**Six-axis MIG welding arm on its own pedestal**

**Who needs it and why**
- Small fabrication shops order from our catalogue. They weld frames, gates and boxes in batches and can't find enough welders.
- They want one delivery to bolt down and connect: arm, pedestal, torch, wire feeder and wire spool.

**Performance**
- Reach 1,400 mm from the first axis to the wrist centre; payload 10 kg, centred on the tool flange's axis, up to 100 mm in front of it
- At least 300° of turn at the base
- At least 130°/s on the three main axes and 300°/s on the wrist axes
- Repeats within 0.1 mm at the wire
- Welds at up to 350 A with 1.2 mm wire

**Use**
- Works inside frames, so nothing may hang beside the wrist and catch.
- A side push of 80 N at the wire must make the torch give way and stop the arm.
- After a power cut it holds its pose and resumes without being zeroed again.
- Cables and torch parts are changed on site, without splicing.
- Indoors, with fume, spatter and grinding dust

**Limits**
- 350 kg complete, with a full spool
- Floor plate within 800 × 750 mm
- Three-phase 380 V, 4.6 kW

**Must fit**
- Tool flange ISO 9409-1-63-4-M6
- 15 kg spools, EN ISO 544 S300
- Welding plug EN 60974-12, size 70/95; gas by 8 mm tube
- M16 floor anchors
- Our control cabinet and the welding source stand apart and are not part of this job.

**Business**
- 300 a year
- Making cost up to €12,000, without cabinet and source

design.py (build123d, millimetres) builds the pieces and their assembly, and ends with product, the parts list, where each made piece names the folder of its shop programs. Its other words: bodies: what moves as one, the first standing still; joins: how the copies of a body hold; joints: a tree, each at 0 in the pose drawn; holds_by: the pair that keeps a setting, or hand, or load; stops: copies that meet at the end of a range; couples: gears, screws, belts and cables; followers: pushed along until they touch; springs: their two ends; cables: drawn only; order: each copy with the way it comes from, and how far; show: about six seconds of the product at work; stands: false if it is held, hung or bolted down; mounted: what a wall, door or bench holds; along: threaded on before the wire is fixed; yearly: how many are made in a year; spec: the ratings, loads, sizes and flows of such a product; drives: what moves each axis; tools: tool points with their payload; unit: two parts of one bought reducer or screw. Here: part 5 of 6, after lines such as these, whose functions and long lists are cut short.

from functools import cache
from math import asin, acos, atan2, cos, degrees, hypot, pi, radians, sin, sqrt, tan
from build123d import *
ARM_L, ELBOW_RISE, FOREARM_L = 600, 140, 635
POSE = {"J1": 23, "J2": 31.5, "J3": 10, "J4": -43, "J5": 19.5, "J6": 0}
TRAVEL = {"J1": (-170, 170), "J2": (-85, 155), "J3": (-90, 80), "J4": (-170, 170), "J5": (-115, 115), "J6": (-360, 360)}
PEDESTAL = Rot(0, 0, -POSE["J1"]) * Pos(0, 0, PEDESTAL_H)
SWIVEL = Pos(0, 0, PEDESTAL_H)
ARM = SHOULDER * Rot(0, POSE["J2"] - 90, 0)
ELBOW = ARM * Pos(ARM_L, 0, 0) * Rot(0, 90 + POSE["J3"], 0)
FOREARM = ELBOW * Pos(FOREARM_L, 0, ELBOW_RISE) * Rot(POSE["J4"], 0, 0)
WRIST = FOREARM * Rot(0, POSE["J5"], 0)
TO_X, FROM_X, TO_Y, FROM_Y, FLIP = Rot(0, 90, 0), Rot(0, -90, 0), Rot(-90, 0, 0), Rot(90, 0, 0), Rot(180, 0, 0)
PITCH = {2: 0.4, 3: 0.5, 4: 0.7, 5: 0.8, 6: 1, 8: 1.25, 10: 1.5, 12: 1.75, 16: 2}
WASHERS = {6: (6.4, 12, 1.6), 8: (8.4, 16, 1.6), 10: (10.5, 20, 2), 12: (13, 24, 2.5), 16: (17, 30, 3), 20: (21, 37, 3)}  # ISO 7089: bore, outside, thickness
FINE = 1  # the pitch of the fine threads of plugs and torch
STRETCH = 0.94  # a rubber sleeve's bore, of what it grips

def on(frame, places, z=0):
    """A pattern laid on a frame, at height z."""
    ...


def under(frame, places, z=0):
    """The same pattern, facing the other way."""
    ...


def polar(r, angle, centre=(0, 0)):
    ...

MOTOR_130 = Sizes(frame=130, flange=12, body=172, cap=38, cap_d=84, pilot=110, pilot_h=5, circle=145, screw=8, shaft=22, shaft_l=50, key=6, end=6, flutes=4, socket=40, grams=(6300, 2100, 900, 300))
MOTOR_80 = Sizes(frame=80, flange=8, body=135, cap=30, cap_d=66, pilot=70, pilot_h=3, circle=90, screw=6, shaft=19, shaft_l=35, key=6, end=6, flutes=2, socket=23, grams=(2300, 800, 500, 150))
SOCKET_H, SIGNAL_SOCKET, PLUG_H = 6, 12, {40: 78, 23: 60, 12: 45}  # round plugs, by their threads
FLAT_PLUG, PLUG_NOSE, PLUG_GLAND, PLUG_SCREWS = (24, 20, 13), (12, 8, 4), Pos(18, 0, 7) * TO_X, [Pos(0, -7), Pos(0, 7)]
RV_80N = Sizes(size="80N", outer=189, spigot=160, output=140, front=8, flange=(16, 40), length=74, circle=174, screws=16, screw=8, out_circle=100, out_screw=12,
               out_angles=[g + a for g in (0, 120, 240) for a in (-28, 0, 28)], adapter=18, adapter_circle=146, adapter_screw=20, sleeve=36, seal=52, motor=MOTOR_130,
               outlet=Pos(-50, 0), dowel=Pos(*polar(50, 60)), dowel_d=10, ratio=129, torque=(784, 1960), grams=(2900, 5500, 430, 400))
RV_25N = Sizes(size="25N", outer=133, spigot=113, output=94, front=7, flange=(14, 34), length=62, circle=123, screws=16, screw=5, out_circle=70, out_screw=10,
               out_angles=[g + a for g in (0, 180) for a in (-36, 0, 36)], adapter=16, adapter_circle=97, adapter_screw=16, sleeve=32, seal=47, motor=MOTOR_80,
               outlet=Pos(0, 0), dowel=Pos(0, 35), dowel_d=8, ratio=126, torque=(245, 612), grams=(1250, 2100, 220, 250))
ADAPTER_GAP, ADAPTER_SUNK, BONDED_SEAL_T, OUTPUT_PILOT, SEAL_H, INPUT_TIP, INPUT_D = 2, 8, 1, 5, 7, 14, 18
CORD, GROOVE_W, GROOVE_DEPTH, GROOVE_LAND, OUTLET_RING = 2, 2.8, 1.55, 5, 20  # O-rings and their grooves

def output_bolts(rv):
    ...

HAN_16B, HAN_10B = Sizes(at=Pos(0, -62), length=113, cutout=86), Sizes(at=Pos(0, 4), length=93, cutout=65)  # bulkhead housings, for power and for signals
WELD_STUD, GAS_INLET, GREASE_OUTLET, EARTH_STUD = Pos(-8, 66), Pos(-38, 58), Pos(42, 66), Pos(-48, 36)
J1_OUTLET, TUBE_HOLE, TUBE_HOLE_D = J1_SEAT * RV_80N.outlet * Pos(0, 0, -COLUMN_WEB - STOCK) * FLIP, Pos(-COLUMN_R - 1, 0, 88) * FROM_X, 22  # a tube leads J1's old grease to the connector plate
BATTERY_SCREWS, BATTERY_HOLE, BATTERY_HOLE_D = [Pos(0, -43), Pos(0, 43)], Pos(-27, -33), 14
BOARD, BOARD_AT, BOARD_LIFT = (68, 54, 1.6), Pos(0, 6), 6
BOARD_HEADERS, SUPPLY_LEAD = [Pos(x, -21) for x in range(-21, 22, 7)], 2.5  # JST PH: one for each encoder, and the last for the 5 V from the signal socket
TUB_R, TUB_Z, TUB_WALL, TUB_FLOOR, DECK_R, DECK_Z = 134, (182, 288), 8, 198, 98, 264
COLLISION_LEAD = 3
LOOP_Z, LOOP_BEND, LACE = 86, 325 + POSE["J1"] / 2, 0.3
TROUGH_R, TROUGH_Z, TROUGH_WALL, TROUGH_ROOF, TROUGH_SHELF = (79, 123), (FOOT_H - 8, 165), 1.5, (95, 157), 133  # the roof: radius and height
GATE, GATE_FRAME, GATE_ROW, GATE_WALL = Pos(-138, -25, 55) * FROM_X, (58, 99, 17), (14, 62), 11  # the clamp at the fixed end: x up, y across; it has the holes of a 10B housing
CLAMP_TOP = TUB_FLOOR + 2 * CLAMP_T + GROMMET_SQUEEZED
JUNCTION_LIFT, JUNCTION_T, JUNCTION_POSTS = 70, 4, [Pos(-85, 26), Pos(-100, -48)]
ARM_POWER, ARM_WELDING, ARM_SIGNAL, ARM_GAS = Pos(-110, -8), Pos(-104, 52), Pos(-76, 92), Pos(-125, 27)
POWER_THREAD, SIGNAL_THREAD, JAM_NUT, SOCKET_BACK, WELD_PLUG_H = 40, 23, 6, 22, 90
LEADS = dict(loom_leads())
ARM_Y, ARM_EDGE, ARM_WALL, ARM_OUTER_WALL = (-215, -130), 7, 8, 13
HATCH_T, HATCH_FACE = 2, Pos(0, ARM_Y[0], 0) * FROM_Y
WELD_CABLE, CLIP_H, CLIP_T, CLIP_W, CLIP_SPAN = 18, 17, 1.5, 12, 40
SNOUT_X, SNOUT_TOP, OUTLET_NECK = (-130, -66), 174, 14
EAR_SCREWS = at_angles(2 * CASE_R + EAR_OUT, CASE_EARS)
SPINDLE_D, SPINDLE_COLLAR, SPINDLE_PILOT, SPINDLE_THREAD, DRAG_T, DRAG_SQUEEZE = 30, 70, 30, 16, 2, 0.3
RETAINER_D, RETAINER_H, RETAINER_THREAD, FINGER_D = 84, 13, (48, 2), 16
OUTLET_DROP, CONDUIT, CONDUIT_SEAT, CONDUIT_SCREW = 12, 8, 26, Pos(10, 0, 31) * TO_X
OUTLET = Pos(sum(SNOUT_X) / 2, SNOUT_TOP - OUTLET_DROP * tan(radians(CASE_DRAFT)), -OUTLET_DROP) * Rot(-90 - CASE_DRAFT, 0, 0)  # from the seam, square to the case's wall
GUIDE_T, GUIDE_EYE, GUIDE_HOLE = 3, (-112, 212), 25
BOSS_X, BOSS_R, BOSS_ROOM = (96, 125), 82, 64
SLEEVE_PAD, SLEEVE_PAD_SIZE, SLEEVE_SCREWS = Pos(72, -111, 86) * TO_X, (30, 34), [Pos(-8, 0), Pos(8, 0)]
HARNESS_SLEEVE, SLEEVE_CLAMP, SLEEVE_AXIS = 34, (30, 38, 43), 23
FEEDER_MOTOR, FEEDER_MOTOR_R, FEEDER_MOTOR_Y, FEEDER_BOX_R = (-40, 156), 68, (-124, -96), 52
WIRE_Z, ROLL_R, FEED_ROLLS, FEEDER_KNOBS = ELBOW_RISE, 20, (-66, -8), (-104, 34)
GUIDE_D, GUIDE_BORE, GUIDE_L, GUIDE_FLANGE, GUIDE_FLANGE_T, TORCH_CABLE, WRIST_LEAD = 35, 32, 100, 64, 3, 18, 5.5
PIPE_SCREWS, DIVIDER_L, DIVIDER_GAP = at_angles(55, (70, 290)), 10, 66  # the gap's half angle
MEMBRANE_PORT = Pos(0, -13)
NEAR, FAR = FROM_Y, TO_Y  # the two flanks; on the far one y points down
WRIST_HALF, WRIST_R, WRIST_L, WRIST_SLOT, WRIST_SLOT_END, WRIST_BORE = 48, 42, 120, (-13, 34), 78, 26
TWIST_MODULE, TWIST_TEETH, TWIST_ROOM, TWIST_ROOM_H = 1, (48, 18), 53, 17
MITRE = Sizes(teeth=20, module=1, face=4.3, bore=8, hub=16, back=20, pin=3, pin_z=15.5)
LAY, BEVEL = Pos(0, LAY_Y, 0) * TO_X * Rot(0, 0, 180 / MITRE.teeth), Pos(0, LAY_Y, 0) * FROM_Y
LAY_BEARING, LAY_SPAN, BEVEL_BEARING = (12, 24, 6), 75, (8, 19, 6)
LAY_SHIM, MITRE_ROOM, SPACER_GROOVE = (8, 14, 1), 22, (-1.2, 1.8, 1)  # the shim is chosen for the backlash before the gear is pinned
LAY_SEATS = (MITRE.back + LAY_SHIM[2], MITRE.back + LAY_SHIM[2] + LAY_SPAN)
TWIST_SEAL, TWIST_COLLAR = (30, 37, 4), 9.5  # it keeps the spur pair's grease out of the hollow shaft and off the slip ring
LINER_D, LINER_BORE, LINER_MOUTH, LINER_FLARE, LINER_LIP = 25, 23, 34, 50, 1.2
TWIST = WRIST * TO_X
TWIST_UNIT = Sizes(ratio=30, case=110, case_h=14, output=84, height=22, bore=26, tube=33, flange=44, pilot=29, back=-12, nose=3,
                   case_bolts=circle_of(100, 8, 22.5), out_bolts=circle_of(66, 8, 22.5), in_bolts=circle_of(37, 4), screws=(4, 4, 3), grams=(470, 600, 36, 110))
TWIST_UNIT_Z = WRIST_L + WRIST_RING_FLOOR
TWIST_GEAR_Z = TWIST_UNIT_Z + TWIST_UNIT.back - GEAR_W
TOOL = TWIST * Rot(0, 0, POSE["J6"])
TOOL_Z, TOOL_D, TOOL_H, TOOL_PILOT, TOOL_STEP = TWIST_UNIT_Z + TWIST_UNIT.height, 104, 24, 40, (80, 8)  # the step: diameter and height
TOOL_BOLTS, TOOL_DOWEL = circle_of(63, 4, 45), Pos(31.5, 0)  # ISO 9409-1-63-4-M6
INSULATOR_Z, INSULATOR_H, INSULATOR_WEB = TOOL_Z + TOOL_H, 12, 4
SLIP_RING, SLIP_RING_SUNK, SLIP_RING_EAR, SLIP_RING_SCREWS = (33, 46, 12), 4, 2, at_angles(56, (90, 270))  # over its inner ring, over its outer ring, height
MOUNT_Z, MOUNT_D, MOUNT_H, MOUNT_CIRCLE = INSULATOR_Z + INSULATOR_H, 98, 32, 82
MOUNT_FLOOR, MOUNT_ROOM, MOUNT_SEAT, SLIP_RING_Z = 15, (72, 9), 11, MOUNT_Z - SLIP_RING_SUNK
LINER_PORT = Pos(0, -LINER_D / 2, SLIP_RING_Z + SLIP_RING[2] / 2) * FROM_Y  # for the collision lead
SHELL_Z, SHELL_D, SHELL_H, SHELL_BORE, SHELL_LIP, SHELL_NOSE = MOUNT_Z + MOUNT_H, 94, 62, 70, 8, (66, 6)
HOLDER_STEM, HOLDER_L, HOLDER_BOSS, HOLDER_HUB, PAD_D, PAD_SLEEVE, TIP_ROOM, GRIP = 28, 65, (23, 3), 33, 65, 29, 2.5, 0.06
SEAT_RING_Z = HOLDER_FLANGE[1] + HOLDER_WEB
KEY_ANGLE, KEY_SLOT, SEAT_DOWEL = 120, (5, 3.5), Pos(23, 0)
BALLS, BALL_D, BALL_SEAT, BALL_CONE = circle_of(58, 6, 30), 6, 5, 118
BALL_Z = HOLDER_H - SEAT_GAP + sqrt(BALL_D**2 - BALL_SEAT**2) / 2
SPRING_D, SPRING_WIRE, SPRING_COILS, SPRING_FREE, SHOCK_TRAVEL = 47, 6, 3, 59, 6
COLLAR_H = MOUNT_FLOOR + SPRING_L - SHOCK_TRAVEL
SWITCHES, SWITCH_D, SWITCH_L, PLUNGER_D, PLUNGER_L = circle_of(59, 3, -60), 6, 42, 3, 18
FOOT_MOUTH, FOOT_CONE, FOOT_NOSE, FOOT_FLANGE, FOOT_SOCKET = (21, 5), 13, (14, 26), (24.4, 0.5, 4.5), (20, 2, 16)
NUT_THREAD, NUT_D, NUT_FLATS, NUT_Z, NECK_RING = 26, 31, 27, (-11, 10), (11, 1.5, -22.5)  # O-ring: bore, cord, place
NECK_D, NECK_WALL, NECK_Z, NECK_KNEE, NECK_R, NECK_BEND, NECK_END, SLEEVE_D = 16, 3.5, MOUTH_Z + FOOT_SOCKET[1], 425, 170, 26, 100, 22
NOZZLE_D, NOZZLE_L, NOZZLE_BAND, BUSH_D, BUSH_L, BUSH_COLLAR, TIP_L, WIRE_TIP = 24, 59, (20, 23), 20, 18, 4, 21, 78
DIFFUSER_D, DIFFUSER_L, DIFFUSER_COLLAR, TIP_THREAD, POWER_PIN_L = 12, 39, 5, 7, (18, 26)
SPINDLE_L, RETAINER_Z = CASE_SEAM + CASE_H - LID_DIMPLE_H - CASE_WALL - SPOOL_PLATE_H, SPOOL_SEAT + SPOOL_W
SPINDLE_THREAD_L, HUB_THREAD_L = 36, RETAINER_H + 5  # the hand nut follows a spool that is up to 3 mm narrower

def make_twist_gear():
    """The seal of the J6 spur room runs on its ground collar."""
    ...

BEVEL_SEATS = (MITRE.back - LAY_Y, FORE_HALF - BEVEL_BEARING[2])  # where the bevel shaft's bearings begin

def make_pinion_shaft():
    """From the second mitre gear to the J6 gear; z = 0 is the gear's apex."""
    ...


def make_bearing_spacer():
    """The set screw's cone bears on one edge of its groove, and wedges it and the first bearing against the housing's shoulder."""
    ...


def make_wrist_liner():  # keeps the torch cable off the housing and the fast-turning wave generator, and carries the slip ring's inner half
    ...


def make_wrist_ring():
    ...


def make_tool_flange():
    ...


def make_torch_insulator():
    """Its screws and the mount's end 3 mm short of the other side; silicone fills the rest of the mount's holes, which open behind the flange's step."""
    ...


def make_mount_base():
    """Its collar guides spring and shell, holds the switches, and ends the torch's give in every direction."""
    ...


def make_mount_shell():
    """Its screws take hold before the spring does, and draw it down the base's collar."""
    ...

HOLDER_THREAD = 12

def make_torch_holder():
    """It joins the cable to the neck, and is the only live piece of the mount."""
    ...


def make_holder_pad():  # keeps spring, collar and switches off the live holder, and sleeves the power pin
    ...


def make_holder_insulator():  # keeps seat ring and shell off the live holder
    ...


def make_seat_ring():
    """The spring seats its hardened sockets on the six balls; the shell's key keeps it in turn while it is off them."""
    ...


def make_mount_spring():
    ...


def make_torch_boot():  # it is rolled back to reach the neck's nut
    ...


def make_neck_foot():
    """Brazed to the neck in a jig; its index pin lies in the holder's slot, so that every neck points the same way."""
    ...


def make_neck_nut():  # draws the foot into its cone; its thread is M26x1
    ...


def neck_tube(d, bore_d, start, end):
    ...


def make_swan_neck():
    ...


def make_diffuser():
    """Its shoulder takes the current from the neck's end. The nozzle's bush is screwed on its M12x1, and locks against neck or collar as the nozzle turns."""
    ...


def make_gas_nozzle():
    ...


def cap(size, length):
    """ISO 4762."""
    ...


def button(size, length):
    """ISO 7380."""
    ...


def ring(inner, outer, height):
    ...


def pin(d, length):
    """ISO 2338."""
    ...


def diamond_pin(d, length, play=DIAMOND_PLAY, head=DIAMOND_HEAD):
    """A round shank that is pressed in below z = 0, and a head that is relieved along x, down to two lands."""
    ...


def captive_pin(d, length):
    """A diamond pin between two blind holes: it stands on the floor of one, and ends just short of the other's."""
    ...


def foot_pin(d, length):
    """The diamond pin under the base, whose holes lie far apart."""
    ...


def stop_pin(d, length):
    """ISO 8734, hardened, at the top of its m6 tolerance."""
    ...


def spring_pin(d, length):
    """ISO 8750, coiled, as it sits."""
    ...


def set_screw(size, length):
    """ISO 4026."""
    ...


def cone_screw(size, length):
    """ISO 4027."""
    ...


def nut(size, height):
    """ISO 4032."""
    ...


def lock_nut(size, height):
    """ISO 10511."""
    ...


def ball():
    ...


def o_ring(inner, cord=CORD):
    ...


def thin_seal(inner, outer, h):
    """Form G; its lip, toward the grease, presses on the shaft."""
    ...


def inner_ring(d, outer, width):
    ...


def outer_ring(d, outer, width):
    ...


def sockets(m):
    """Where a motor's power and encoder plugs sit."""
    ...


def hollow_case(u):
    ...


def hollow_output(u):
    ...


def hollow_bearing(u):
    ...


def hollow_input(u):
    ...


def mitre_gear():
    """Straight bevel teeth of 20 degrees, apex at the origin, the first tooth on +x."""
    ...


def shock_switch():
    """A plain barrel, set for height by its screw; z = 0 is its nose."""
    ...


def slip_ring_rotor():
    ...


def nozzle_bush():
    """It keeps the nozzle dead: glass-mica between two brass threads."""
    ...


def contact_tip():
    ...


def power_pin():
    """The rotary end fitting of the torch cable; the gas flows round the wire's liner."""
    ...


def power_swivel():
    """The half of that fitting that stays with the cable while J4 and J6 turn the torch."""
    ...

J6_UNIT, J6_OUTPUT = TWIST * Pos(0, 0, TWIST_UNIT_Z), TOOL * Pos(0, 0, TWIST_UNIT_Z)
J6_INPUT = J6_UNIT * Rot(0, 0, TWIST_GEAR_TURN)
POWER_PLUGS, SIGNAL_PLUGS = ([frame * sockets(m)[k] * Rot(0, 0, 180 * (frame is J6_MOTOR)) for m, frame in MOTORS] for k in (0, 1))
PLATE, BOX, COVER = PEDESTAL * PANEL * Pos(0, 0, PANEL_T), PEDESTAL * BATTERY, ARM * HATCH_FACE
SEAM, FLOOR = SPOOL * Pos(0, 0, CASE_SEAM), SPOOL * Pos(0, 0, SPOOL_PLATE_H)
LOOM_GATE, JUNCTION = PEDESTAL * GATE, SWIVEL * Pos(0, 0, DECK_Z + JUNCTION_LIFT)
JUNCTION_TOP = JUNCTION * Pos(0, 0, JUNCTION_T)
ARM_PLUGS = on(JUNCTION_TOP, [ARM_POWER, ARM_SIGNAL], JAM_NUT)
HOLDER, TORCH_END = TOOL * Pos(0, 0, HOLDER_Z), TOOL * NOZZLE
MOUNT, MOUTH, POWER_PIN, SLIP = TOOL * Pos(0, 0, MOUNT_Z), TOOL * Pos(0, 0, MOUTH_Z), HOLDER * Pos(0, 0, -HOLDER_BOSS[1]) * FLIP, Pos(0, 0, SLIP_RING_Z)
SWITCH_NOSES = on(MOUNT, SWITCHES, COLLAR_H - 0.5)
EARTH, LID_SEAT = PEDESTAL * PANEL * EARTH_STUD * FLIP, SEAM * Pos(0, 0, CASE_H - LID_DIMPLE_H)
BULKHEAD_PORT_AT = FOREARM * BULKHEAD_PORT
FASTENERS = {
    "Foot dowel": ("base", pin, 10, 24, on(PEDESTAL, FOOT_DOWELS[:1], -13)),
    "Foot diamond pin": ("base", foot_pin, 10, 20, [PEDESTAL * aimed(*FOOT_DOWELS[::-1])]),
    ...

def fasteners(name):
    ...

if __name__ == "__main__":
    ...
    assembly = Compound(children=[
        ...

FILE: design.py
        *[WRIST * NEAR * Pos(0, 0, z) * outer_ring(*BEVEL_BEARING) for z in BEVEL_SEATS],  # Bevel bearing outer ring
        *[WRIST * NEAR * Pos(0, 0, z) * inner_ring(*BEVEL_BEARING) for z in BEVEL_SEATS],  # Bevel bearing inner ring
        *[WRIST * place * mitre_gear() for place in (BEVEL, LAY)],  # Mitre gear
        WRIST * LAY * make_pinion_shaft(),  # Pinion shaft-1
        WRIST * LAY * Pos(0, 0, MITRE.back) * ring(LAY_SHIM[0] + 0.1, *LAY_SHIM[1:]),  # Mitre shim-1
        *[WRIST * LAY * Pos(0, 0, z) * outer_ring(*LAY_BEARING) for z in LAY_SEATS],  # Pinion bearing outer ring
        *[WRIST * LAY * Pos(0, 0, z) * inner_ring(*LAY_BEARING) for z in LAY_SEATS],  # Pinion bearing inner ring
        WRIST * LAY * Pos(0, 0, LAY_SEATS[0] + LAY_BEARING[2]) * make_bearing_spacer(),  # Bearing spacer-1
        J6_INPUT * Pos(0, 0, TWIST_GEAR_Z - TWIST_UNIT_Z) * make_twist_gear(),  # Twist gear-1
        TWIST * Pos(0, 0, WRIST_L) * make_wrist_ring(),  # Wrist ring-1
        TWIST * make_wrist_liner(),  # Wrist liner-1
        TWIST * Pos(0, 0, WRIST_L - TWIST_ROOM_H - TWIST_SEAL[2]) * thin_seal(*TWIST_SEAL),  # Twist seal-1
        J6_UNIT * hollow_case(TWIST_UNIT),  # Twist reducer case-1
        J6_UNIT * hollow_bearing(TWIST_UNIT),  # Twist bearing-1
        J6_INPUT * hollow_input(TWIST_UNIT),  # Twist wave generator-1
        J6_OUTPUT * hollow_output(TWIST_UNIT),  # Twist reducer output-1
        # tool flange and torch
        TOOL * Pos(0, 0, TOOL_Z) * make_tool_flange(),  # Tool flange-1
        TOOL * Pos(0, 0, INSULATOR_Z) * make_torch_insulator(),  # Torch insulator-1
        *[place * ring(*WASHERS[6]) for place in on(TOOL, TOOL_BOLTS, INSULATOR_Z + INSULATOR_WEB)],  # Insulator washer
        TWIST * SLIP * ring(LINER_D - 2.5 * GRIP, SLIP_RING[0], SLIP_RING[2]),  # Slip ring stator-1
        TOOL * SLIP * slip_ring_rotor(),  # Slip ring rotor-1
        MOUNT * make_mount_base(),  # Mount base-1
        *[place * shock_switch() for place in SWITCH_NOSES],  # Shock switch
        *[place * Pos(0, 0, SHOCK_TRAVEL + 0.5 - PLUNGER_L) * pin(PLUNGER_D, PLUNGER_L) for place in SWITCH_NOSES],  # Switch plunger
        MOUNT * Pos(0, 0, MOUNT_FLOOR) * make_mount_spring(),  # Mount spring-1
        HOLDER * make_torch_holder(),  # Torch holder-1
        HOLDER * make_holder_pad(),  # Holder pad-1
        HOLDER * make_holder_insulator(),  # Holder insulator-1
        HOLDER * Pos(0, 0, SEAT_RING_Z) * make_seat_ring(),  # Seat ring-1
        HOLDER * SEAT_DOWEL * Pos(0, 0, 1) * pin(4, 12),  # Seat dowel-1
        *[place * ball() for place in on(HOLDER, BALLS, BALL_Z)],  # Seat ball
        POWER_PIN * power_pin(),  # Power pin-1
        POWER_PIN * power_swivel(),  # Power swivel-1
        TOOL * Pos(0, 0, SHELL_Z) * make_mount_shell(),  # Mount shell-1
        TOOL * Pos(0, 0, SHELL_Z + SHELL_H) * make_torch_boot(),  # Torch boot-1
        MOUTH * make_neck_foot(),  # Neck foot-1
        MOUTH * Pos(0, 0, NECK_RING[2]) * o_ring(*NECK_RING[:2]),  # Neck O-ring-1
        MOUTH * make_neck_nut(),  # Neck nut-1
        TOOL * Pos(0, 0, NECK_Z) * make_swan_neck(),  # Swan neck-1
        TOOL * Pos(0, 0, NECK_Z) * neck_tube(SLEEVE_D, round(STRETCH * NECK_D), FOOT_SOCKET[2] - FOOT_SOCKET[1], NECK_END),  # Neck sleeve-1
        TORCH_END * make_diffuser(),  # Diffuser-1
        TORCH_END * nozzle_bush(),  # Nozzle bush-1
        TORCH_END * Pos(0, 0, BUSH_COLLAR) * make_gas_nozzle(),  # Gas nozzle-1
        TORCH_END * Pos(0, 0, DIFFUSER_L) * contact_tip(),  # Contact tip-1
        # screws, pins and nuts
        *fasteners("Foot dowel"),  # Foot dowel
        *fasteners("Foot diamond pin"),  # Foot diamond pin
        *fasteners("Foot bolt"),  # Foot bolt
        *fasteners("Connector plate screw"),  # Connector plate screw
        *fasteners("Socket screw"),  # Socket screw
        *fasteners("Earth stud"),  # Earth stud
        *fasteners("Earth nut"),  # Earth nut
        *fasteners("Board screw"),  # Board screw
        *fasteners("Battery cover screw"),  # Battery cover screw
        *fasteners("J1 adapter screw"),  # J1 adapter screw
        *fasteners("J1 case screw"),  # J1 case screw
        *fasteners("J1 dowel"),  # J1 dowel
        *fasteners("J1 output screw"),  # J1 output screw
        *fasteners("J1 motor screw"),  # J1 motor screw
        *fasteners("J1 gear screw"),  # J1 gear screw
        *fasteners("J2 adapter screw"),  # J2 adapter screw
        *fasteners("J2 case screw"),  # J2 case screw
        *fasteners("J2 dowel"),  # J2 dowel
        *fasteners("J2 output screw"),  # J2 output screw
        *fasteners("J2 motor screw"),  # J2 motor screw
        *fasteners("J2 gear screw"),  # J2 gear screw
        *fasteners("J3 adapter screw"),  # J3 adapter screw
        *fasteners("J3 case screw"),  # J3 case screw
        *fasteners("J3 dowel"),  # J3 dowel
        *fasteners("J3 output screw"),  # J3 output screw
        *fasteners("J3 motor screw"),  # J3 motor screw
        *fasteners("J3 gear screw"),  # J3 gear screw
        *fasteners("Trough screw"),  # Trough screw
        *fasteners("Loom frame screw"),  # Loom frame screw
        *fasteners("Clamp screw"),  # Clamp screw
        *fasteners("Clamp nut"),  # Clamp nut
        *fasteners("Junction screw"),  # Junction screw
        *fasteners("J2 stop pin"),  # J2 stop pin
        *fasteners("J3 stop pin"),  # J3 stop pin
        *fasteners("Harness cover screw"),  # Harness cover screw
        *fasteners("Clip screw"),  # Clip screw
        *fasteners("Spindle screw"),  # Spindle screw
        *fasteners("Spool plate screw"),  # Spool plate screw
        *fasteners("Spool case screw"),  # Spool case screw
        *fasteners("Guide screw"),  # Guide screw
        *fasteners("Guide nut"),  # Guide nut
        *fasteners("Conduit set screw"),  # Conduit set screw
        *fasteners("Lid screw"),  # Lid screw
        *fasteners("Ear screw"),  # Ear screw
        *fasteners("Drag nut"),  # Drag nut
        *fasteners("Spool pin"),  # Spool pin
        *fasteners("Sleeve clamp screw"),  # Sleeve clamp screw
        *fasteners("Feeder pad screw"),  # Feeder pad screw
        *fasteners("Feeder screw"),  # Feeder screw
        *fasteners("Feeder motor screw"),  # Feeder motor screw
        *fasteners("Gear case dowel"),  # Gear case dowel
        *fasteners("Gear case diamond pin"),  # Gear case diamond pin
        *fasteners("Gear case screw"),  # Gear case screw
        *fasteners("Guide pipe screw"),  # Guide pipe screw
        *fasteners("J4 motor screw"),  # J4 motor screw
        *fasteners("Pinion set screw"),  # Pinion set screw
        *fasteners("Roll ring screw"),  # Roll ring screw
        *fasteners("Roll ring dowel"),  # Roll ring dowel
        *fasteners("J4 case screw"),  # J4 case screw
        *fasteners("Zero plate screw"),  # Zero plate screw
        *fasteners("J4 gear screw"),  # J4 gear screw
        *fasteners("J4 output screw"),  # J4 output screw
        *fasteners("Hub screw"),  # Hub screw
        *fasteners("J5 motor screw"),  # J5 motor screw
        *fasteners("J6 motor screw"),  # J6 motor screw
        *fasteners("Plug screw"),  # Plug screw
        *fasteners("Motor plate screw"),  # Motor plate screw
        *fasteners("Pulley screw"),  # Pulley screw
        *fasteners("Pulley set screw"),  # Pulley set screw
        *fasteners("J5 case screw"),  # J5 case screw
        *fasteners("Retainer screw"),  # Retainer screw
        *fasteners("Cover screw"),  # Cover screw
        *fasteners("J5 output screw"),  # J5 output screw
        *fasteners("Trunnion screw"),  # Trunnion screw
        *fasteners("Spacer set screw"),  # Spacer set screw
        *fasteners("Liner set screw"),  # Liner set screw
        *fasteners("Mark block screw"),  # Mark block screw
        *fasteners("Wrist ring dowel"),  # Wrist ring dowel
        *fasteners("Wrist ring diamond pin"),  # Wrist ring diamond pin
        *fasteners("Wrist ring screw"),  # Wrist ring screw
        *fasteners("Wrist grease screw"),  # Wrist grease screw
        *fasteners("J6 case screw"),  # J6 case screw
        *fasteners("Bevel shaft pin"),  # Bevel shaft pin
        *fasteners("Pinion shaft pin"),  # Pinion shaft pin
        *fasteners("J6 gear screw"),  # J6 gear screw
        *fasteners("J6 output screw"),  # J6 output screw
        *fasteners("Tool dowel"),  # Tool dowel
        *fasteners("Insulator screw"),  # Insulator screw
        *fasteners("Slip ring screw"),  # Slip ring screw
        *fasteners("Mount dowel"),  # Mount dowel
        *fasteners("Mount screw"),  # Mount screw
        *fasteners("Switch set screw"),  # Switch set screw
        *fasteners("Shell dowel"),  # Shell dowel
        *fasteners("Shell screw"),  # Shell screw
        *fasteners("Holder key"),  # Holder key
        *fasteners("Index pin"),  # Index pin
    ])


# ================================================================ product
def point(frame, *at):
    return [round(v, 3) for v in (frame * Pos(*at) if at else frame).position]


def axis(frame):
    return [round(v, 6) for v in Plane(frame).z_dir]


def one(*names, n=1):
    return [f"{name}-{n}" for name in names]


def some(name, *numbers):
    return [f"{name}-{n}" for n in numbers]


def every(name):
    return some(name, *range(1, len(FASTENERS[name][4]) + 1))


def made(name, material, finish, **more):
    return {name: {"folder": name.lower().replace(" ", "_"), "material": material, "finish": finish, **more}}


def bought(name, what, finish, grams, threads=(), **more):
    return {name: {"bought": what, "finish": finish, "grams": grams, **({"threads": list(threads)} if threads else {}), **more}}


def thread(places, size, depth, male=False, pitch=0):
    return [{"male": male, "d": size, "pitch": pitch or PITCH[size], "from": point(p), "to": point(p, 0, 0, -depth)} for p in places]


def socket_thread(place, size, male=True):
    """The thread by which a plug's coupling nut holds on its socket."""
    return thread([place * Pos(0, 0, SOCKET_H)], size, SOCKET_H - 0.5, male, 1.5 if size > 30 else FINE)


def plug_threads(m, k):
    """What holds a motor's power (k = 0) or encoder (1) plug."""
    return socket_thread(sockets(m)[k], (m.socket, SIGNAL_SOCKET)[k]) if m.socket else thread(on(sockets(m)[k], PLUG_SCREWS), 2, 5)


def motor_pieces(size, m, rating):
    what, (case, shaft, holding, sensor) = f"AC servo motor {rating} with shaft seal, 24 V brake and 17-bit absolute encoder", m.grams
    return {**bought(f"{size} stator", what, BLACK, case, plug_threads(m, 0)), **bought(f"{size} rotor", what, "steel", shaft, thread([Pos(0, 0, m.shaft_l - 0.3)], m.end, 3 * m.end)),
            **bought(f"{size} brake", what, "steel", holding), **bought(f"{size} encoder", what, "black plastic", sensor, plug_threads(m, 1))}


def junction_pieces(name, size, poles, grams):
    pitch, top = 1.5 if size > 30 else FINE, JUNCTION_T + JAM_NUT + SOCKET_H
    return {**bought(f"{name} socket", f"keyed round socket M{size} for rear mounting, {poles}", "nickel", grams[0], thread([Pos(0, 0, top)], size, top - 2, True, pitch)),
            **bought(f"{name} nut", f"lock nut M{size}x{pitch}", "nickel", grams[1], thread([Pos(0, 0, JAM_NUT)], size, JAM_NUT, pitch=pitch)),
            **bought(f"{name} plug", f"keyed round plug M{size}, {poles}", "nickel", grams[2], socket_thread(Location(), size, False))}


def cycloidal_pieces(size, rv):
    what, (case, output, bearing, gear) = f"cycloidal reducer size {rv.size}, {rv.outer} mm, {rv.ratio}:1, {rv.torque[0]} Nm", rv.grams
    return {**bought(f"{size} reducer case", what, "steel", case), **bought(f"{size} main bearing", what, "steel", bearing), **bought(f"{size} input gear", what, "steel", gear),
            **bought(f"{size} reducer output", what, "steel", output, thread(under(Location(), output_bolts(rv)), rv.out_screw, 2 * rv.out_screw)),
            **bought(f"{size} output seal", what, "black rubber", 25, material="rubber NBR"),
            **bought(f"{size} input seal", f"shaft seal DIN 3760 A {rv.sleeve}x{rv.seal}x{SEAL_H}", "black rubber", 12, material="rubber NBR"),
            f"{size} O-ring": {"bought": f"ORING {rv.spigot - 3}x{CORD}", "material": "rubber NBR"}}


def wave_pieces(name, u, size, case, output, hollow):
    what = f"strain wave reducer unit {size} {u.ratio}:1 with crossed roller bearing"
    return {**bought(f"{name} reducer case", what, "steel", u.grams[0], case), **bought(f"{name} reducer output", what, "steel", u.grams[1], output),
            **bought(f"{name} bearing", what, "steel", u.grams[2]), **bought(f"{name} wave generator", what, "steel", u.grams[3], hollow)}


def hollow_threads(u):
    return thread(on(Location(), u.out_bolts, u.height), u.screws[1], 2 * u.screws[1] + 2), thread(under(Location(), u.in_bolts, u.back), u.screws[2], 9)


def put(copies, frame, travel):
    return {"put": copies, "from": axis(frame), "travel": travel}


def first(*names, n=1):
    return {"put": one(*names, n=n)}


def group(name, frame, travel, *steps):
    """Built on the bench, then brought in as one."""
    return [{"group": name, "steps": list(steps)}, put(["@" + name], frame, travel)]


def drive(*names, only=None):
    """Fasteners go in along their own axes."""
    steps = []
    for name in names:
        _, _, _, length, places = FASTENERS[name]
        ways = {}
        for n, place in enumerate(places, 1):
            if not only or n in only:
                ways.setdefault(tuple(axis(place)), []).append(f"{name}-{n}")
        steps += [{"put": copies, "from": list(way), "travel": length + 40} for way, copies in ways.items()]
    return steps


def motor(size, n=1):
    return one(f"{size} stator", f"{size} brake", f"{size} encoder", n=n)


def plugs(k):
    if k > 3:
        return one("Small power plug", "Small encoder plug", n=k - 3)
    return [f"Large power plug-{k}" if k < 3 else "Elbow power plug-1", f"Encoder plug-{k}"]


def plug_in(k):
    return [put(plugs(k), POWER_PLUGS[k - 1], 30), *drive("Plug screw", only=range(4 * k - 15, 4 * k - 11))]


def reducer(size, n):
    return one(f"{size} reducer case", f"{size} output seal", n=n) + some(f"{size} main bearing", 2 * n - 1, 2 * n)


def adapter_set(name, size, n):
    last = 4 * int(name[1])
    return one(f"{size} adapter", f"{size} input seal", n=n) + some(f"{size} O-ring", 2 * n - 1, 2 * n) + some("Bonded seal", *range(last - 3, last + 1))


def fit_reducer(name, j, size, n):
    plate, seal, cord, case_cord, *rings = adapter_set(name, size, n)
    return [*group(f"{name} adapter", j.case * FLIP, 120, {"put": [plate]}, put([seal], j.adapter, 30), put([cord], j.adapter, 30)), put(rings, j.case * FLIP, 120), *drive(f"{name} adapter screw"),
            *group(f"{name} reducer", j.case * FLIP, 120, {"put": reducer(size, n) + one(f"{size} reducer output", n=n)}, put([case_cord], j.case, 50)), *drive(f"{name} case screw")]


def fit_motor(name, j, size, gear, n):
    steps = [{"put": motor(size, n) + one(f"{size} rotor", n=n)}, put(one(f"{gear} input gear", n=n), j.motor, 60), *drive(f"{name} gear screw")]
    return [*group(f"{name} motor", j.case, 420, *steps), *drive(f"{name} motor screw"), *plug_in(int(name[1]))]


def fit_wrist_motor(name, frame, n):
    steps = [{"put": motor("Wrist", n) + one("Wrist rotor", n=n)}, put(one("Motor plate", n=n), frame, 40), *drive(f"{name} motor screw"),
             put(one("Motor pulley", n=n), frame, 30), *drive("Pulley set screw", only=(2 * n - 1, 2 * n)), *plug_in(4 + n)]
    return group(f"{name} motor", frame, 140, *steps)


def wave(name):
    return one(f"{name} reducer case", f"{name} bearing", f"{name} wave generator", f"{name} reducer output")


def ball_bearing(name, n=1):
    return one(f"{name} bearing outer ring", f"{name} bearing inner ring", n=n)


def pulley_set(n):
    wheel = [f"Motor pulley-{n}", *some("Pulley set screw", 2 * n - 1, 2 * n)] if n < 3 else [f"Pulley-{n - 2}"]
    return wheel + one("Pulley flange", "Pulley screw", n=n)


def hinge(name, parent, child, frame):
    span = {"range": [limit - POSE[name] for limit in TRAVEL[name]]} if name in TRAVEL else {}
    return {"name": name, "type": "hinge", "on": parent, "moves": child, "at": point(frame), "axis": axis(frame), **span}

def servo(joint, size, n, rated, peak, speed, **more):
    return {"joint": joint, "by": one(f"{size} stator", f"{size} rotor", n=n), "rated": rated, "peak": peak, "speed": speed, "brake": True, **more}


RED, BLACK, CHAMPAGNE, ORANGE = "#d0281e paint", "black paint", "#c9bf9f paint", "#c8501e paint"
STEEL, ALLOY, CAST_ALLOY, GEAR_STEEL, TEMPERED, BRASS = "mild steel S235", "aluminium 6061-T6", "aluminium A356", "case-hardening steel 16MnCr5", "alloy steel 42CrMo4", "brass C360"
STANDARD = {cap: "ISO4762 M{}x{}", button: "ISO7380 M{}x{}", set_screw: "ISO4026 M{}x{}", pin: "ISO2338 {}x{}", nut: "ISO4032 M{}", lock_nut: "ISO10511 M{}"}
DIAMOND_PIN = "hardened diamond locating pin {}x{}, shank p6, head "
SPECIAL = {stop_pin: "hardened dowel pin ISO 8734 {}x{}", diamond_pin: DIAMOND_PIN + "e8", captive_pin: DIAMOND_PIN + "e8", foot_pin: DIAMOND_PIN + "d9",
           spring_pin: "coiled spring pin ISO 8750 {}x{}", cone_screw: "set screw with cone point ISO 4027 M{}x{}"}
FEEDER = "four-roll wire feeder with 24 V 70 W disc motor, gearbox and gas valve"
SHOCK_SWITCH = "plunger limit switch 24 V, normally closed, trips at 0.5 mm, 7 mm of overtravel"
SLIP_RING_UNIT = f"through-bore slip ring {LINER_D}x{SLIP_RING[1]}x{SLIP_RING[2]}, 2 ways, 24 V 2 A"
ROTARY_FITTING = "rotary power and gas fitting of a 350 A torch cable, endless, M12"
LOOM_CLAMP = "split cable entry frame 10B with screwed bar and slit rubber inserts, strain relief to EN 62444"
WELD_COUPLING = "welding coupling EN 60974-12, 70/95, 400 A: panel socket and cable plug"
FEEDER_PARTS = one("Feeder frame", "Feeder motor rim", "Feeder motor", "Feeder outlet") + some("Feeder knob", 1, 2)

J2_WASHERS, J3_WASHERS, EAR_INSERTS, SEAT_BALLS = (some(name, *range(1, count + 1)) for name, count in (
    ("J2 washer", len(RV_80N.out_angles)), ("J3 washer", len(RV_25N.out_angles)), ("Ear insert", len(EAR_SCREWS)), ("Seat ball", len(BALLS))))

LINKS = {
    "base": one("Pedestal foot", "Base", "Large reducer output", "Outlet O-ring"),
    "swivel": [*one("Swivel", "Harness grommet", "Junction plate", "Welding socket", "Welding plug"), *some("Harness clamp", 1, 2), *some("Clamp sleeve", 1, 2, 3, 4), *some("Junction post", 1, 2), "Stop pad-4",
               *[f"Arm {kind} {part}-1" for kind in ("power", "signal") for part in ("socket", "nut", "plug")], *one("Terminal nut", "Gas inlet", "Gas inlet nut", n=2),
               *[c for n in (1, 2) for c in one("Grease nipple", n=n) + adapter_set(f"J{n}", "Large", n) + reducer("Large", n) + motor("Large", n) + plugs(n)]],
    "lower arm": [*one("Lower arm", "Small reducer output", "Grease plug", "Harness cover", "Spool plate", "Spindle", "Spool case", "Cable guide", "Wire outlet", "Outlet nut", "Spool lid", "Lid washer"),
                  *one("Drag washer", "Drag spring", "Spring washer"),
                  *one("Drain plug", "Inner grommet", "Outer grommet", "Guide grommet"), *some("Outlet O-ring", 2, 3), "Large reducer output-2", "Stop pad-5", *some("Cable clip", 1, 2), *J2_WASHERS, *J3_WASHERS, *EAR_INSERTS],
    "elbow": [*one("Elbow", "Sleeve clamp", "Feeder pad", "Gear case", "Gear seal", "Guide pipe", "Cable divider", "Roll ring", "Zero plate", "Roll seal", "Roll reducer case", "Roll bearing"),
              *one("Motor O-ring", "Gear case O-ring", "Roll unit O-ring", "Screw seal"),
              *some("Grease nipple", 3, 4), "Drain plug-2", *adapter_set("J3", "Small", 1), *reducer("Small", 1), *motor("Elbow"), *motor("Roll"), *plugs(3), *plugs(4), *some("Plug screw", 1, 2, 3, 4), *FEEDER_PARTS],
    "forearm": [*one("Forearm", "Bulkhead grommet", "Roll hub", "Roll reducer output", "Bend belt", "Twist belt", "Bend reducer case", "Bend bearing", "Fork bearing outer ring", "Bearing retainer", "Near cover", "Far cover"),
                *[c for n in (1, 2) for c in motor("Wrist", n) + one("Motor plate", "Cover gasket", n=n) + plugs(4 + n)], *some("Plug screw", *range(5, 13))],
    "wrist": [*one("Wrist housing", "Mark block", "Trunnion", "Slot seal", "Bend reducer output", "Fork bearing inner ring", "Bearing spacer", "Wrist ring", "Wrist liner", "Twist seal", "Slip ring stator", "Twist reducer case", "Twist bearing"),
              *some("Bevel bearing outer ring", 1, 2), *some("Pinion bearing outer ring", 1, 2)],
    "tool": [*one("Tool flange", "Twist reducer output", "Torch insulator", "Slip ring rotor", "Mount base", "Mount spring", "Mount shell", "Torch boot"),
             *some("Shock switch", 1, 2, 3), *some("Insulator washer", 1, 2, 3, 4), *SEAT_BALLS],
    "torch": one("Torch holder", "Holder pad", "Holder insulator", "Seat ring", "Seat dowel", "Power pin", "Neck foot", "Neck O-ring", "Neck nut", "Swan neck", "Neck sleeve",
                 "Diffuser", "Nozzle bush", "Gas nozzle", "Contact tip"),
    "cable swivel": one("Power swivel"),
    **{f"plunger {n}": one("Switch plunger", n=n) for n in (1, 2, 3)},
    "J1 rotor": one("Large rotor", "Large input gear"),
    "J2 rotor": one("Large rotor", "Large input gear", n=2),
    "J3 rotor": one("Elbow rotor", "Small input gear"),
    "J4 rotor": one("Roll rotor", "Roll pinion"),
    "J4 input": one("Roll wave generator", "Roll gear"),
    "J5 rotor": ["Wrist rotor-1", *pulley_set(1)],
    "J5 input": ["Bend wave generator-1", *pulley_set(3)],
    "J6 rotor": ["Wrist rotor-2", *pulley_set(2)],
    "bevel shaft": [*one("Bevel shaft", "Pulley key", "Mitre gear"), *some("Bevel bearing inner ring", 1, 2), *pulley_set(4)],
    "pinion shaft": ["Pinion shaft-1", "Mitre gear-2", "Mitre shim-1", *some("Pinion bearing inner ring", 1, 2)],
    "J6 input": one("Twist wave generator", "Twist gear"),
    "spool": one("Spool hub", "Thrust washer", "Wire spool", "Spool retainer"),
    "rear feed roll": one("Feed roll"),
    "front feed roll": one("Feed roll", n=2),
}


def via(body, frame, *spots):
    return [(body, (frame * Pos(*spot)).position, None) for spot in spots]


def along(body, frame, way, *spots):
    """Points at which a cable runs in a given direction."""
    return [(body, (frame * Pos(*spot)).position, (frame * Pos(*way)).position - frame.position) for spot in spots]


def bow(body, frame, r, start, end):
    """Points on an arc about the frame's y axis, from one angle to another."""
    step = 45 if end > start else -45
    return [p for x, z in (polar(r, a) for a in range(start, end + step, step)) for p in along(body, frame, (-z * step, 0, x * step), (x, 0, z))]


def cable(d, way, finish="black rubber"):
    """A cable through its points; where it has no direction, it runs from the point before toward the one after."""
    through = []
    for (_, before, _), (body, at, heading), (_, after, _) in zip([way[0], *way], way, [*way[1:], way[-1]]):
        heading = heading or sum(((b - a).normalized() for a, b in ((before, at), (at, after)) if a != b), Vector())
        through.append([body, [round(v, 1) for v in at], [round(v, 3) for v in heading.normalized()]])
    return {"d": d, "finish": finish, "through": through}


def round_j1(r, angle, z, way):
    """A point of the J1 loom; its direction is outward, round and up."""
    return along("base", PEDESTAL * Rot(0, 0, angle), way, (r, 0, z))


def riser(lead):
    """The end of the upper run turns with the swivel; the outer leads lift off first, and the inner ones fan out under them. Its angle at the foot, and its points."""
    high, out, inward = LOOP_Z + lead.bend, lead.angle + POSE["J1"], TROUGH_R[1] - lead.lane
    span, shift, rise, early = RISER - inward / 5, lead.row - lead.lane, TUB_FLOOR - high, 1 - inward / 32
    return out + span, round_j1(lead.lane + 0.1 * shift, out + 0.44 * span, high + 0.1 * early * rise, (shift, -56, 0.45 * early * rise)) \
        + round_j1(lead.lane + 0.8 * shift, out + 0.1 * span, high + 0.26 * (1 + early) * rise, (shift, -36, rise))


def trunk(name, start, onward, finish="black rubber"):
    """From the connector plate through the base's clamp, round the trough in the rolling U, up through the swivel's clamp, and onward."""
    lead = LEADS[name]
    r, low, gate_z, (foot, rising) = lead.lane, LOOP_Z - lead.bend, (GATE * lead.gate).position.Z, riser(lead)
    way = along("base", LOOM_GATE * lead.gate, (0, 0, -1), (0, 0, GATE_FRAME[2]), (0, 0, -3))
    way += round_j1(r + 4, LOOP_ENTRY[0] - 0.15 * (TROUGH_R[1] - r), gate_z - (gate_z - low) / 4, (-0.3, 1, -0.35))
    for k in range(4):
        way += round_j1(r, LOOP_ENTRY[1] + (LOOP_BEND - LOOP_ENTRY[1]) * k / 4, low, (0, 1, 0))
    for reach, lift in (polar(lead.bend, a) for a in range(-90, 91, 30)):
        way += round_j1(r, LOOP_BEND + degrees(reach / r), LOOP_Z + lift, (0, -lift, reach))
    for k in range(1, 6):
        way += round_j1(r, LOOP_BEND + (foot - LOOP_BEND) * k / 5, LOOP_Z + lead.bend, (0, -1, 0))
    return cable(lead.d, start + way + rising + along("swivel", SWIVEL, (0, 0, 1), *[(*polar(lead.row, lead.angle), z) for z in (TUB_FLOOR, CLAMP_TOP)]) + onward, finish)


def from_socket(han, x, y, lean):
    """A lead's cores leave the back of a socket on the connector plate."""
    return along("base", PLATE * han.at, (0, lean, -1), (x, y, -16))


def to_junction(place, x, y, back=SOCKET_BACK):
    """A lead ends under the junction plate, so far from its socket's middle."""
    return along("swivel", JUNCTION * place, (0, 0, 1), (x, y, -back))


def zigzag(k, count, d):
    """The place of one of several leads that lie close in two rows."""
    return (k - (count - 1) / 2) * d / 2, (0.5 - k % 2) * d * cos(pi / 6)


def welding_lead(k):
    """One of the six that share a lug at each end."""
    x, y = zigzag(k, 6, LEADS["welding 1"].d)
    start = along("base", PLATE * WELD_STUD, (0, -1, -0.3), (y, -5, -24 - x)) + along("base", PEDESTAL, (0.7, -1, -0.3), (-199 + 4.5 * k, -28 + 8 * k, 58))
    return trunk(f"welding {k + 1}", start, to_junction(ARM_WELDING * Rot(0, 0, 45), x, y, 24 - JUNCTION_T))


def supply_lead(k, end):
    """From its header on the battery board through the bush, and over the base's clamp."""
    (x, y), top = polar(SUPPLY_LEAD * (k < 6), (150, 210, 90, 270, 30, 330, 0)[k]), BOARD_LIFT + BOARD[2]
    header, hole, up = (BOARD_AT * BOARD_HEADERS[k]).position, BATTERY_HOLE.position + Vector(x, y), Vector(0, 0, 1)
    toward = (hole - header).normalized()
    return cable(SUPPLY_LEAD, along("base", BOX, up, header + top * up, header + (top + 6) * up) + along("base", BOX, toward + up, header + 2.5 * toward + (top + 12) * up)
                 + along("base", BOX, toward - up, hole - 2.5 * toward + (top + 12) * up) + along("base", BOX * BATTERY_HOLE, -up, (x, y, 2), (x, y, -50))
                 + along("base", PEDESTAL, (-1, 1, 0), (x / 2 - 99, x - 55, y + 85)) + end)


def joins(name):
    """There its three cores go into the sleeve of an encoder's lead."""
    mouth = LOOM_GATE * LEADS[name].gate * Pos(4, 0, GATE_FRAME[2])
    return bow("base", mouth * Pos(19, 0, 16), 11, 0, 180) + along("base", mouth, (0, 0, -1), (0, 0, 0))


def into(body, place, thread_d, reach):
    """The last stretch of a lead, square into its plug."""
    return via(body, place, (0, 0, PLUG_H[thread_d] + reach), (0, 0, PLUG_H[thread_d]))


def from_sleeve(x, y):
    """A lead leaves the sleeve's clamp, so far from its middle."""
    half = SLEEVE_CLAMP[0] / 2
    return via("elbow", ELBOW * SLEEVE_PAD, *[(-half - up, y, SLEEVE_AXIS + x) for up in (-6, 2)])


def flat_end(body, place):
    return via(body, place * PLUG_GLAND, (0, 0, 5), (0, 0, 0))


def through_roll(start, x, z, angle):
    """From the sleeve over the J4 motor, then beside the torch cable through the divider's gap and the guide pipe."""
    up, y = polar((GUIDE_BORE + TORCH_CABLE) / 4, angle)
    return start + via("elbow", ELBOW, (x + 9, -102, z - 16), (x, -70, z), (x, y - 21, z - 4)) + along("elbow", ELBOW, (1, 0, 0), *[(BOSS_X[1] + at, y, ELBOW_RISE + up) for at in (-GUIDE_FLANGE_T, DIVIDER_L)]) \
        + along("forearm", FOREARM, (1, 0, 0), (BOSS_X[1] + GUIDE_L - FOREARM_L, y, up))


def wrist_lead(place, *way):
    """It hangs in a bight of 100 mm behind the motors, which lets it be plugged in outside the window."""
    y = (FOREARM.inverse() * place).position.Y
    return cable(WRIST_LEAD, through_roll(*way) + via("forearm", FOREARM, (-379, 0.85 * y, -4)) + bow("forearm", FOREARM * Pos(-365, y, -60), 19, 180, 360)
                 + bow("forearm", FOREARM * Pos(-327, y, -44), 19, 180, 90) + along("forearm", place * PLUG_GLAND, (0, 0, -1), (0, 0, 0)))


def switch_lead(start, end):
    """Under the mount's floor, from one switch to the next."""
    r, h = SWITCHES[0].position.length, COLLAR_H - SWITCH_L - 0.5
    turns = [(*polar(r, a), z) for a, z in ((start, h), (start + 2, 10), (start + 14, 7), ((start + end) / 2, 7), (end - 14, 7), (end - 2, 10), (end, h))]
    return cable(1.5, via("tool", MOUNT, *turns))


def over_shoulder(start, rising, y, z):
    """A bundle arches from its plug over J2 with 810 mm or more, where J2 at 155 degrees takes 750, and runs up the lower arm; it lies so far from the power bundle."""
    crown, inlet, inside = ARM_HARNESS
    return along("swivel", start, (0, 0, 1), (0, 0, 0)) + via("swivel", SWIVEL, *rising, *[(a, b + y, c + z) for a, b, c in crown]) \
        + via("lower arm", ARM, *[(a + 0.85 * z, b, c + 0.65 * z) for a, b, c in inlet], *[(a, b, c + z) for a, b, c in inside])


LOOP_ENTRY, RISER = (210, 238), 48  # degrees: where the outer leads reach their lanes and the floor, and what their rise to the swivel takes
GAS_BENDS = PLATE * GAS_INLET * Rot(0, 0, 90)
ARM_HARNESS = [(-82, 80, 756), (70, 40, 722)], [(158, -38, 50), (166, -130, 15)], [(208, -171, 6), (270, -187, 14), (370, -166, 16), (412, -168, 16)]
SLEEVE = via("lower arm", ARM, (412, -168, 18), (432, -210, 19), (476, -266, -18), (540, -306, -80)) \
    + via("elbow", ELBOW, (132, -298, 2), (146, -238, 22), (126, -168, 24), (102, -120, 46), (95, -111, 72), (95, -111, 100))  # 470 mm, where J3 at -90 degrees takes 440
NECK_ARC = [(-NECK_R * cos(radians(a)), 0, NECK_R * sin(radians(a))) for a in (0, NECK_BEND / 2, NECK_BEND)]
CLIP_Y = ARM_Y[0] - HATCH_T - CLIP_H / 2

# Supply: the cabinet (left out) takes 3 x 380 V, 4.6 kVA; its controller holds the motors' joint shaft power to 3.4 kW. It fuses every rail, and its six servo drives, brake outputs and safety relays reach the arm by the two keyed sockets.
# Motor rails, 3 x 220 V, power socket: J1 and J2 14 A (2.5 mm2; their drives limit at 35 A, which is the reducers' peak torque) and J3 6 A (1 mm2; its limit is 11.5 A) have three 40 A contacts each;
#   J4 2.8 A (8.4 A peak), J5 and J6 1.6 A (4.8 A; all 0.5 mm2) have nine of the 10 A, 250 V module. Each lead has its earth core, to the socket's frame and the earth stud.
# Brake rail, 24 V 4 A, power socket, the twelve 10 A contacts of the three 40 A modules: a pair in each motor lead, switched by that axis's drive, or by its brake release button on the cabinet.
# Feeder rail, 24 V 4 A, power socket, the last three contacts: disc motor, gas valve and their return, from the welding source's driver.
# Encoder rail, 5 V 1 A, signal socket: a lead takes it to the battery board's fuse. The board has a 3-way header for each of the six encoders: 5 V, ground, and the 3.6 V cell, which keeps
#   their counts while the cabinet is unplugged. Those three cores and a screened pair from the signal socket share that encoder's sleeve from the base's clamp on.
# Collision input, 24 V 0.1 A, signal socket: the torch's three shock switches lie in series, through the slip ring at J6, on an input of their own. When it opens, the controller puts out the arc and
#   brakes the axes on their drives, which stay on. The pendant's override key, held with the enabling switch, then jogs the torch clear at 50 mm/s, and the switches close again.
# Emergency stop: the stop buttons on cabinet and pendant and the switch on the fence's gate have two channels to the safety relays, which cut the drives and drop the brakes. No part of that chain runs in the arm.
# Welding rail, 14 to 36 V 350 A: welding terminal, six leads of 12 mm2 through J1, coupling, 70 mm2 cable, feeder outlet, torch cable, rotary fitting, holder, neck, tip; it returns through the work.
# No lead is spliced. The J1 loom ends at the plugs of J1 and J2 and at the junction plate. From there the leads of J3 to J6 and the feeder run as one bundle, and their encoders' and the collision lead as another.
CABLES = [
    trunk("J1 motor", from_socket(HAN_16B, -32, -8, 0.4), via("swivel", SWIVEL, (-117, 3, 281), (-143, 10, 310), (-161, 49, 319), (-124, 143, 330), (-40, 216, 342)) + into("swivel", POWER_PLUGS[0], MOTOR_130.socket, 46)),
    trunk("J2 motor", from_socket(HAN_16B, -34, 4, 0.4), via("swivel", SWIVEL, (-101, 11, 268), (-77, -4, 316), (-73, -3, 360), (-71, 19, 488)) + into("swivel", POWER_PLUGS[1], MOTOR_130.socket, 29)),
    trunk("wrist motors", from_socket(HAN_16B, -33, 13, 0.5), via("swivel", SWIVEL, (-112, 22, 268)) + to_junction(ARM_POWER, -3, 9)),
    trunk("J3 motor and feeder", from_socket(HAN_16B, -24, 13, 1.4) + via("base", PEDESTAL, (-189, -22, 45)), via("swivel", SWIVEL, (-100, 27, 265)) + to_junction(ARM_POWER, 6, 9)),
    trunk("gas", bow("base", GAS_BENDS * Pos(-26, 0, -20), 26, 0, -90) + bow("base", GAS_BENDS * Pos(-34, 0, -72), 26, 90, 135), via("swivel", SWIVEL, (-114, 37, 281)) + to_junction(ARM_GAS, 0, 0, 20 - JUNCTION_T), "black plastic"),
    *[welding_lead(k) for k in range(6)],
    *[trunk(name, from_socket(HAN_10B, 20 - 4 * k, 4.5 * k - 13, -0.7), to_junction(ARM_SIGNAL * Rot(0, 0, 15), *zigzag(k, 5, WRIST_LEAD))) for k, name in enumerate(("J6 encoder", "J5 encoder", "J4 encoder", "J3 encoder", "collision"))],
    trunk("J2 encoder", from_socket(HAN_10B, 0, 9.5, -0.5), via("swivel", SWIVEL, (-32, 112, 344), (-24, 134, 480)) + into("swivel", SIGNAL_PLUGS[1], SIGNAL_SOCKET, 30)),
    trunk("J1 encoder", from_socket(HAN_10B, -4, 14, -0.5), via("swivel", SWIVEL, (-32, 123, 344), (-20, 140, 418)) + into("swivel", SIGNAL_PLUGS[0], SIGNAL_SOCKET, 27)),
    *[supply_lead(k, joins(f"J{6 - k} encoder")) for k in range(6)],
    supply_lead(6, along("base", PLATE * HAN_10B.at, (0, 0, 1), (26, 8, -16))),
    cable(21, over_shoulder(ARM_PLUGS[0] * Pos(0, 0, PLUG_H[POWER_THREAD]), [(-154, 10, 532), (-164, 68, 654)], 0, 0)),
    cable(15, over_shoulder(ARM_PLUGS[1] * Pos(0, 0, PLUG_H[SIGNAL_THREAD]), [(-128, 98, 520), (-176, 86, 642)], 18, 19)),
    cable(8, over_shoulder(JUNCTION_TOP * ARM_GAS * Pos(0, 0, 16), [(-140, 34, 460), (-152, 60, 630)], 20, -15), "black plastic"),
    cable(HARNESS_SLEEVE, SLEEVE),
    cable(WELD_CABLE, along("swivel", JUNCTION_TOP * ARM_WELDING, (0, 0, 1), (0, 0, WELD_PLUG_H)) + via("swivel", SWIVEL, (-160, 66, 510), (-276, 42, 520), (-324, -40, 550), (-226, -166, 590))  # 880 mm to the eye, where J2 takes 760
          + via("lower arm", ARM, (-14, -256, 322), (62, -298, 276), (112, -286, 222)) + via("lower arm", FLOOR, (*GUIDE_EYE, 14), (*GUIDE_EYE, -12))
          + via("lower arm", ARM, (152, -194, 190), (205, -202, 166), (283, CLIP_Y - 3, 131), (322, CLIP_Y, 84), (326, CLIP_Y, 52), (326, CLIP_Y, -8), (322, CLIP_Y - 2, -50), (303, -222, -91), (290, -186, -136), (386, -200, -155), (505, -245, -160))
          + via("elbow", ELBOW, (176, -262, 44), (166, -272, 92), (124, -240, 142), (89, -185, 170), (76, -120, 196), (70, -50, 186), (70, -8, 168))),
    cable(TORCH_CABLE, via("elbow", ELBOW, (94, 0, WIRE_Z), (BOSS_X[1] + 14, 0, WIRE_Z), (215, 0, WIRE_Z)) + via("forearm", FOREARM, (-370, 0, 0)) + along("forearm", BULKHEAD_PORT_AT, (0, 0, 1), (0, 0, 0))
          + via("wrist", WRIST, (0, 8, 8), (WRIST_SLOT_END - 12, 2, 0), (WRIST_SLOT_END, 2, 0), (TOOL_Z, 2, 0)) + via("tool", TOOL, (0, 2, MOUNT_Z)) + via("cable swivel", POWER_PIN, (0, 0, POWER_PIN_L[1]))),
    cable(CONDUIT, via("lower arm", SEAM * OUTLET, (0, 0, CONDUIT_SEAT + 2), (0, 0, 150)) + via("lower arm", Location(), (50, -290, 1330), (170, -140, 1590)) + via("elbow", ELBOW, (-300, -10, WIRE_Z), (-180, 0, WIRE_Z), (-118, 0, WIRE_Z)), "#e0602c plastic"),
    cable(3.5, via("torch", POWER_PIN, (0, 0, POWER_PIN_L[1]), (0, 0, -14)) + via("torch", TOOL * Pos(NECK_R, 0, NECK_KNEE - NECK_R * tan(radians(NECK_BEND / 2))), *NECK_ARC)
          + via("torch", TORCH_END, (0, 0, -14), (0, 0, DIFFUSER_L - TIP_THREAD)), "steel"),  # the wire's liner
    cable(1.2, via("torch", TORCH_END, (0, 0, DIFFUSER_L + TIP_L - 4), (0, 0, WIRE_TIP)), "copper"),
    cable(11, from_sleeve(-8, -4) + via("elbow", ELBOW, (62, -115, 132), (28, -106, 116), (-2, -88, 96), (-46, -78, 90), (-120, -56, 56), (-150, -16, 16)) + into("elbow", POWER_PLUGS[2], MOTOR_80.socket, 16)),
    cable(6, from_sleeve(-10, 5) + via("elbow", ELBOW, (66, -108, 118), (36, -100, 102), (0, -72, 86), (-46, -64, 80), (-112, -36, 70), (-128, 40, 30)) + into("elbow", SIGNAL_PLUGS[2], SIGNAL_SOCKET, 16)),
    cable(7, from_sleeve(-1, -11) + via("elbow", ELBOW, (84, -116, 124)) + flat_end("elbow", POWER_PLUGS[3])),
    cable(6, from_sleeve(5, -11) + via("elbow", ELBOW, (88, -128, 136), (72, -114, 152), (62, -90, 148)) + flat_end("elbow", SIGNAL_PLUGS[3])),
    wrist_lead(SIGNAL_PLUGS[4], from_sleeve(4, 10), 90, 156, -50),
    wrist_lead(POWER_PLUGS[5], from_sleeve(9, 4), 93, 171, -23),
    wrist_lead(POWER_PLUGS[4], from_sleeve(2, 2), 85, 169, 23),
    wrist_lead(SIGNAL_PLUGS[5], from_sleeve(10, -4), 86, 185, 50),
    cable(COLLISION_LEAD, through_roll(from_sleeve(-3, 10), 84, 160, 0) + via("forearm", FOREARM, (-340, -6, 20)) + along("forearm", BULKHEAD_PORT_AT * MEMBRANE_PORT, (0, 0, 1), (0, 0, 0))
          + via("wrist", WRIST, (0, -4, 8), (WRIST_SLOT_END - 12, -9, 0), (WRIST_SLOT_END, -9, 0), (TOOL_Z, -9, 0)) + via("wrist", TWIST * LINER_PORT, (0, -8, -3.5), (0, 0, 0))),
    *[switch_lead(start + 2, start + 118) for start in (-60, 60)],
    *[cable(1.5, via("tool", MOUNT, (*polar(SLIP_RING[1] / 2, a), 6), (*polar(28, (a + b) / 2), 6), (*polar(SWITCHES[0].position.length, b), 10), (*polar(SWITCHES[0].position.length, b), COLLAR_H - SWITCH_L - 0.5)))
      for a, b in ((-82, -62), (204, 182))],
    cable(6, from_sleeve(-5, -10) + via("elbow", ELBOW, (78, -132, 132), (54, -118, 154), (FEEDER_MOTOR[0] + FEEDER_MOTOR_R, -104, FEEDER_MOTOR[1]))),
    cable(8, from_sleeve(2, -5) + via("elbow", ELBOW, (86, -116, 146), (56, -94, 170), (42, -56, 168), (40, -22, 166)), "black plastic"),
    cable(4, via("base", EARTH, (0, 17, 3.5), (0, 28, 10), (0, 44, 19), (1, 73, 25)) + via("base", PLATE * HAN_16B.at, (-39, -1, -16)), "#9ab020 plastic"),
    cable(8, along("base", PEDESTAL * J1_OUTLET, (0, 0, 1), (0, 0, 12), (0, 0, 18)) + via("base", PEDESTAL * J1_OUTLET, (-7, 0, 36), (-27, -2, 46), (-57, -14, 39)) + via("base", PLATE * GREASE_OUTLET, (-5, -5, -50), (0, 0, -20)), "white plastic"),  # J1's old grease
]

SHOW = [{"move": dict(zip((*POSE, "rear feed roll", "front feed roll", "spool"), (*angles, wire, wire, wire / 7))), "seconds": seconds, "steady": steady} for angles, wire, seconds, steady in (
    ((6, 0, -1, -4, 3, 8), 360, 0.8, True), ((11, 2, -2, -5, 7, 13), 720, 0.8, True), ((16, 4, -6, -5, 10, 17), 1080, 0.8, True), ((17, -4, -5, 3, 16, 8), 1080, 0.5, False),
    ((-50, -36, -12, 43, -105, 180), 1080, 1.7, False), ((0, 0, 0, 0, 0, 0), 1080, 1.7, False))]

product = {
    "name": "Six-axis MIG welding arm, 1,400 mm reach",
    "yearly": 300,
    "pieces": {
        **{k: v for part in ("top", "front", "side", "back", "foot") for k, v in made(f"Pedestal {part}", STEEL, RED).items()},
        **made("Base", "cast iron", BLACK),
        **{k: v for part in ("floor", "sleeve", "wall", "shelf", "roof") for k, v in made(f"Trough {part}", "stainless steel 304", "stainless steel").items()},
        **made("J1 stop post", TEMPERED, "steel"),
        **made("Connector plate", STEEL, "zinc steel"),
        **made("Battery board", "FR4", "green plastic"),
        **made("Battery cover", ALLOY, BLACK),
        **made("Swivel", "cast iron", RED),
        **made("Harness grommet", "rubber NBR", "black rubber"),
        **made("Harness clamp", ALLOY, "aluminium"),
        **made("Junction plate", STEEL, "zinc steel"),
        **made("Large adapter", ALLOY, "aluminium"),
        **made("Small adapter", ALLOY, "aluminium"),
        **made("Lower arm", CAST_ALLOY, CHAMPAGNE),  # the foundry hardens all A356 castings to T6 before they are machined
        **made("Harness cover", "aluminium 5052-H32", CHAMPAGNE),
        **made("Cable clip", "steel DC01", "zinc steel"),
        **made("Spool plate", ALLOY, BLACK),
        **made("Spindle", ALLOY, "aluminium", threads=thread([Pos(0, 0, SPINDLE_L)], SPINDLE_THREAD, SPINDLE_THREAD_L, True)),
        **made("Spool hub", "acetal (POM)", "black plastic", threads=thread([Pos(0, 0, RETAINER_Z + RETAINER_H)], RETAINER_THREAD[0], HUB_THREAD_L, True, RETAINER_THREAD[1])),
        **made("Drag spring", "spring steel", "steel"),
        **made("Spool case", "ABS", "black plastic"),
        **made("Spool lid", "ABS", "black plastic"),
        **made("Cable guide", STEEL, BLACK),
        **made("Drag washer", "felt", "felt"),
        **made("Spool retainer", ALLOY, "aluminium", threads=thread([FLIP], RETAINER_THREAD[0], RETAINER_H, pitch=RETAINER_THREAD[1])),
        **made("Wire outlet", BRASS, "brass", threads=thread([Pos(0, 0, -2.5)], OUTLET_NECK, 6.5, True, FINE)),
        **made("Elbow", CAST_ALLOY, CHAMPAGNE),
        **made("Feeder pad", "phenolic laminate", "black plastic"),
        **made("Gear case", ALLOY, CHAMPAGNE),
        **made("Roll pinion", TEMPERED, "steel"),
        **made("Roll gear", TEMPERED, "steel"),
        **made("Guide pipe", "acetal (POM)", "white plastic"),
        **made("Cable divider", "acetal (POM)", "white plastic"),
        **made("Roll ring", ALLOY, ORANGE),
        **made("Zero plate", "stainless steel 304", "stainless steel"),
        **made("Roll hub", "aluminium 7075-T6", "aluminium"),
        **made("Forearm", CAST_ALLOY, CHAMPAGNE),
        **made("Motor plate", STEEL, "zinc steel"),
        **made("Pulley", ALLOY, "aluminium"),
        **made("Motor pulley", ALLOY, "aluminium"),
        **made("Pulley flange", STEEL, "zinc steel"),
        **made("Bearing retainer", STEEL, "zinc steel"),
        **made("Cover gasket", "foam", "black rubber"),
        **made("Near cover", CAST_ALLOY, CHAMPAGNE),
        **made("Far cover", CAST_ALLOY, CHAMPAGNE),
        **made("Wrist housing", ALLOY, CHAMPAGNE),
        **made("Mark block", ALLOY, CHAMPAGNE),
        **made("Trunnion", "steel C45", "steel"),
        **made("Bevel shaft", TEMPERED, "steel"),
        **made("Pinion shaft", GEAR_STEEL, "steel"),
        **made("Bearing spacer", "free-cutting steel 11SMnPb30", "steel"),
        **made("Twist gear", GEAR_STEEL, "steel"),
        **made("Wrist ring", ALLOY, ORANGE),
        **made("Wrist liner", "acetal (POM)", "white plastic"),
        **made("Tool flange", "steel C45", "nickel"),
        **made("Torch insulator", "phenolic laminate", "black plastic"),
        **made("Mount base", ALLOY, "aluminium"),
        **made("Mount spring", "spring steel", "steel"),
        **made("Torch holder", BRASS, "brass", threads=thread([Pos(0, 0, HOLDER_L)], NUT_THREAD, HOLDER_THREAD, True, FINE)),
        **made("Holder pad", "phenolic laminate", "black plastic"),
        **made("Holder insulator", "phenolic laminate", "black plastic"),
        **made("Seat ring", GEAR_STEEL, "steel"),
        **made("Mount shell", "aluminium 7075-T6", BLACK),
        **made("Neck foot", BRASS, "brass"),
        **made("Neck nut", BRASS, "brass", threads=thread([Pos(0, 0, NUT_Z[0]) * FLIP], NUT_THREAD, HOLDER_THREAD, pitch=FINE)),
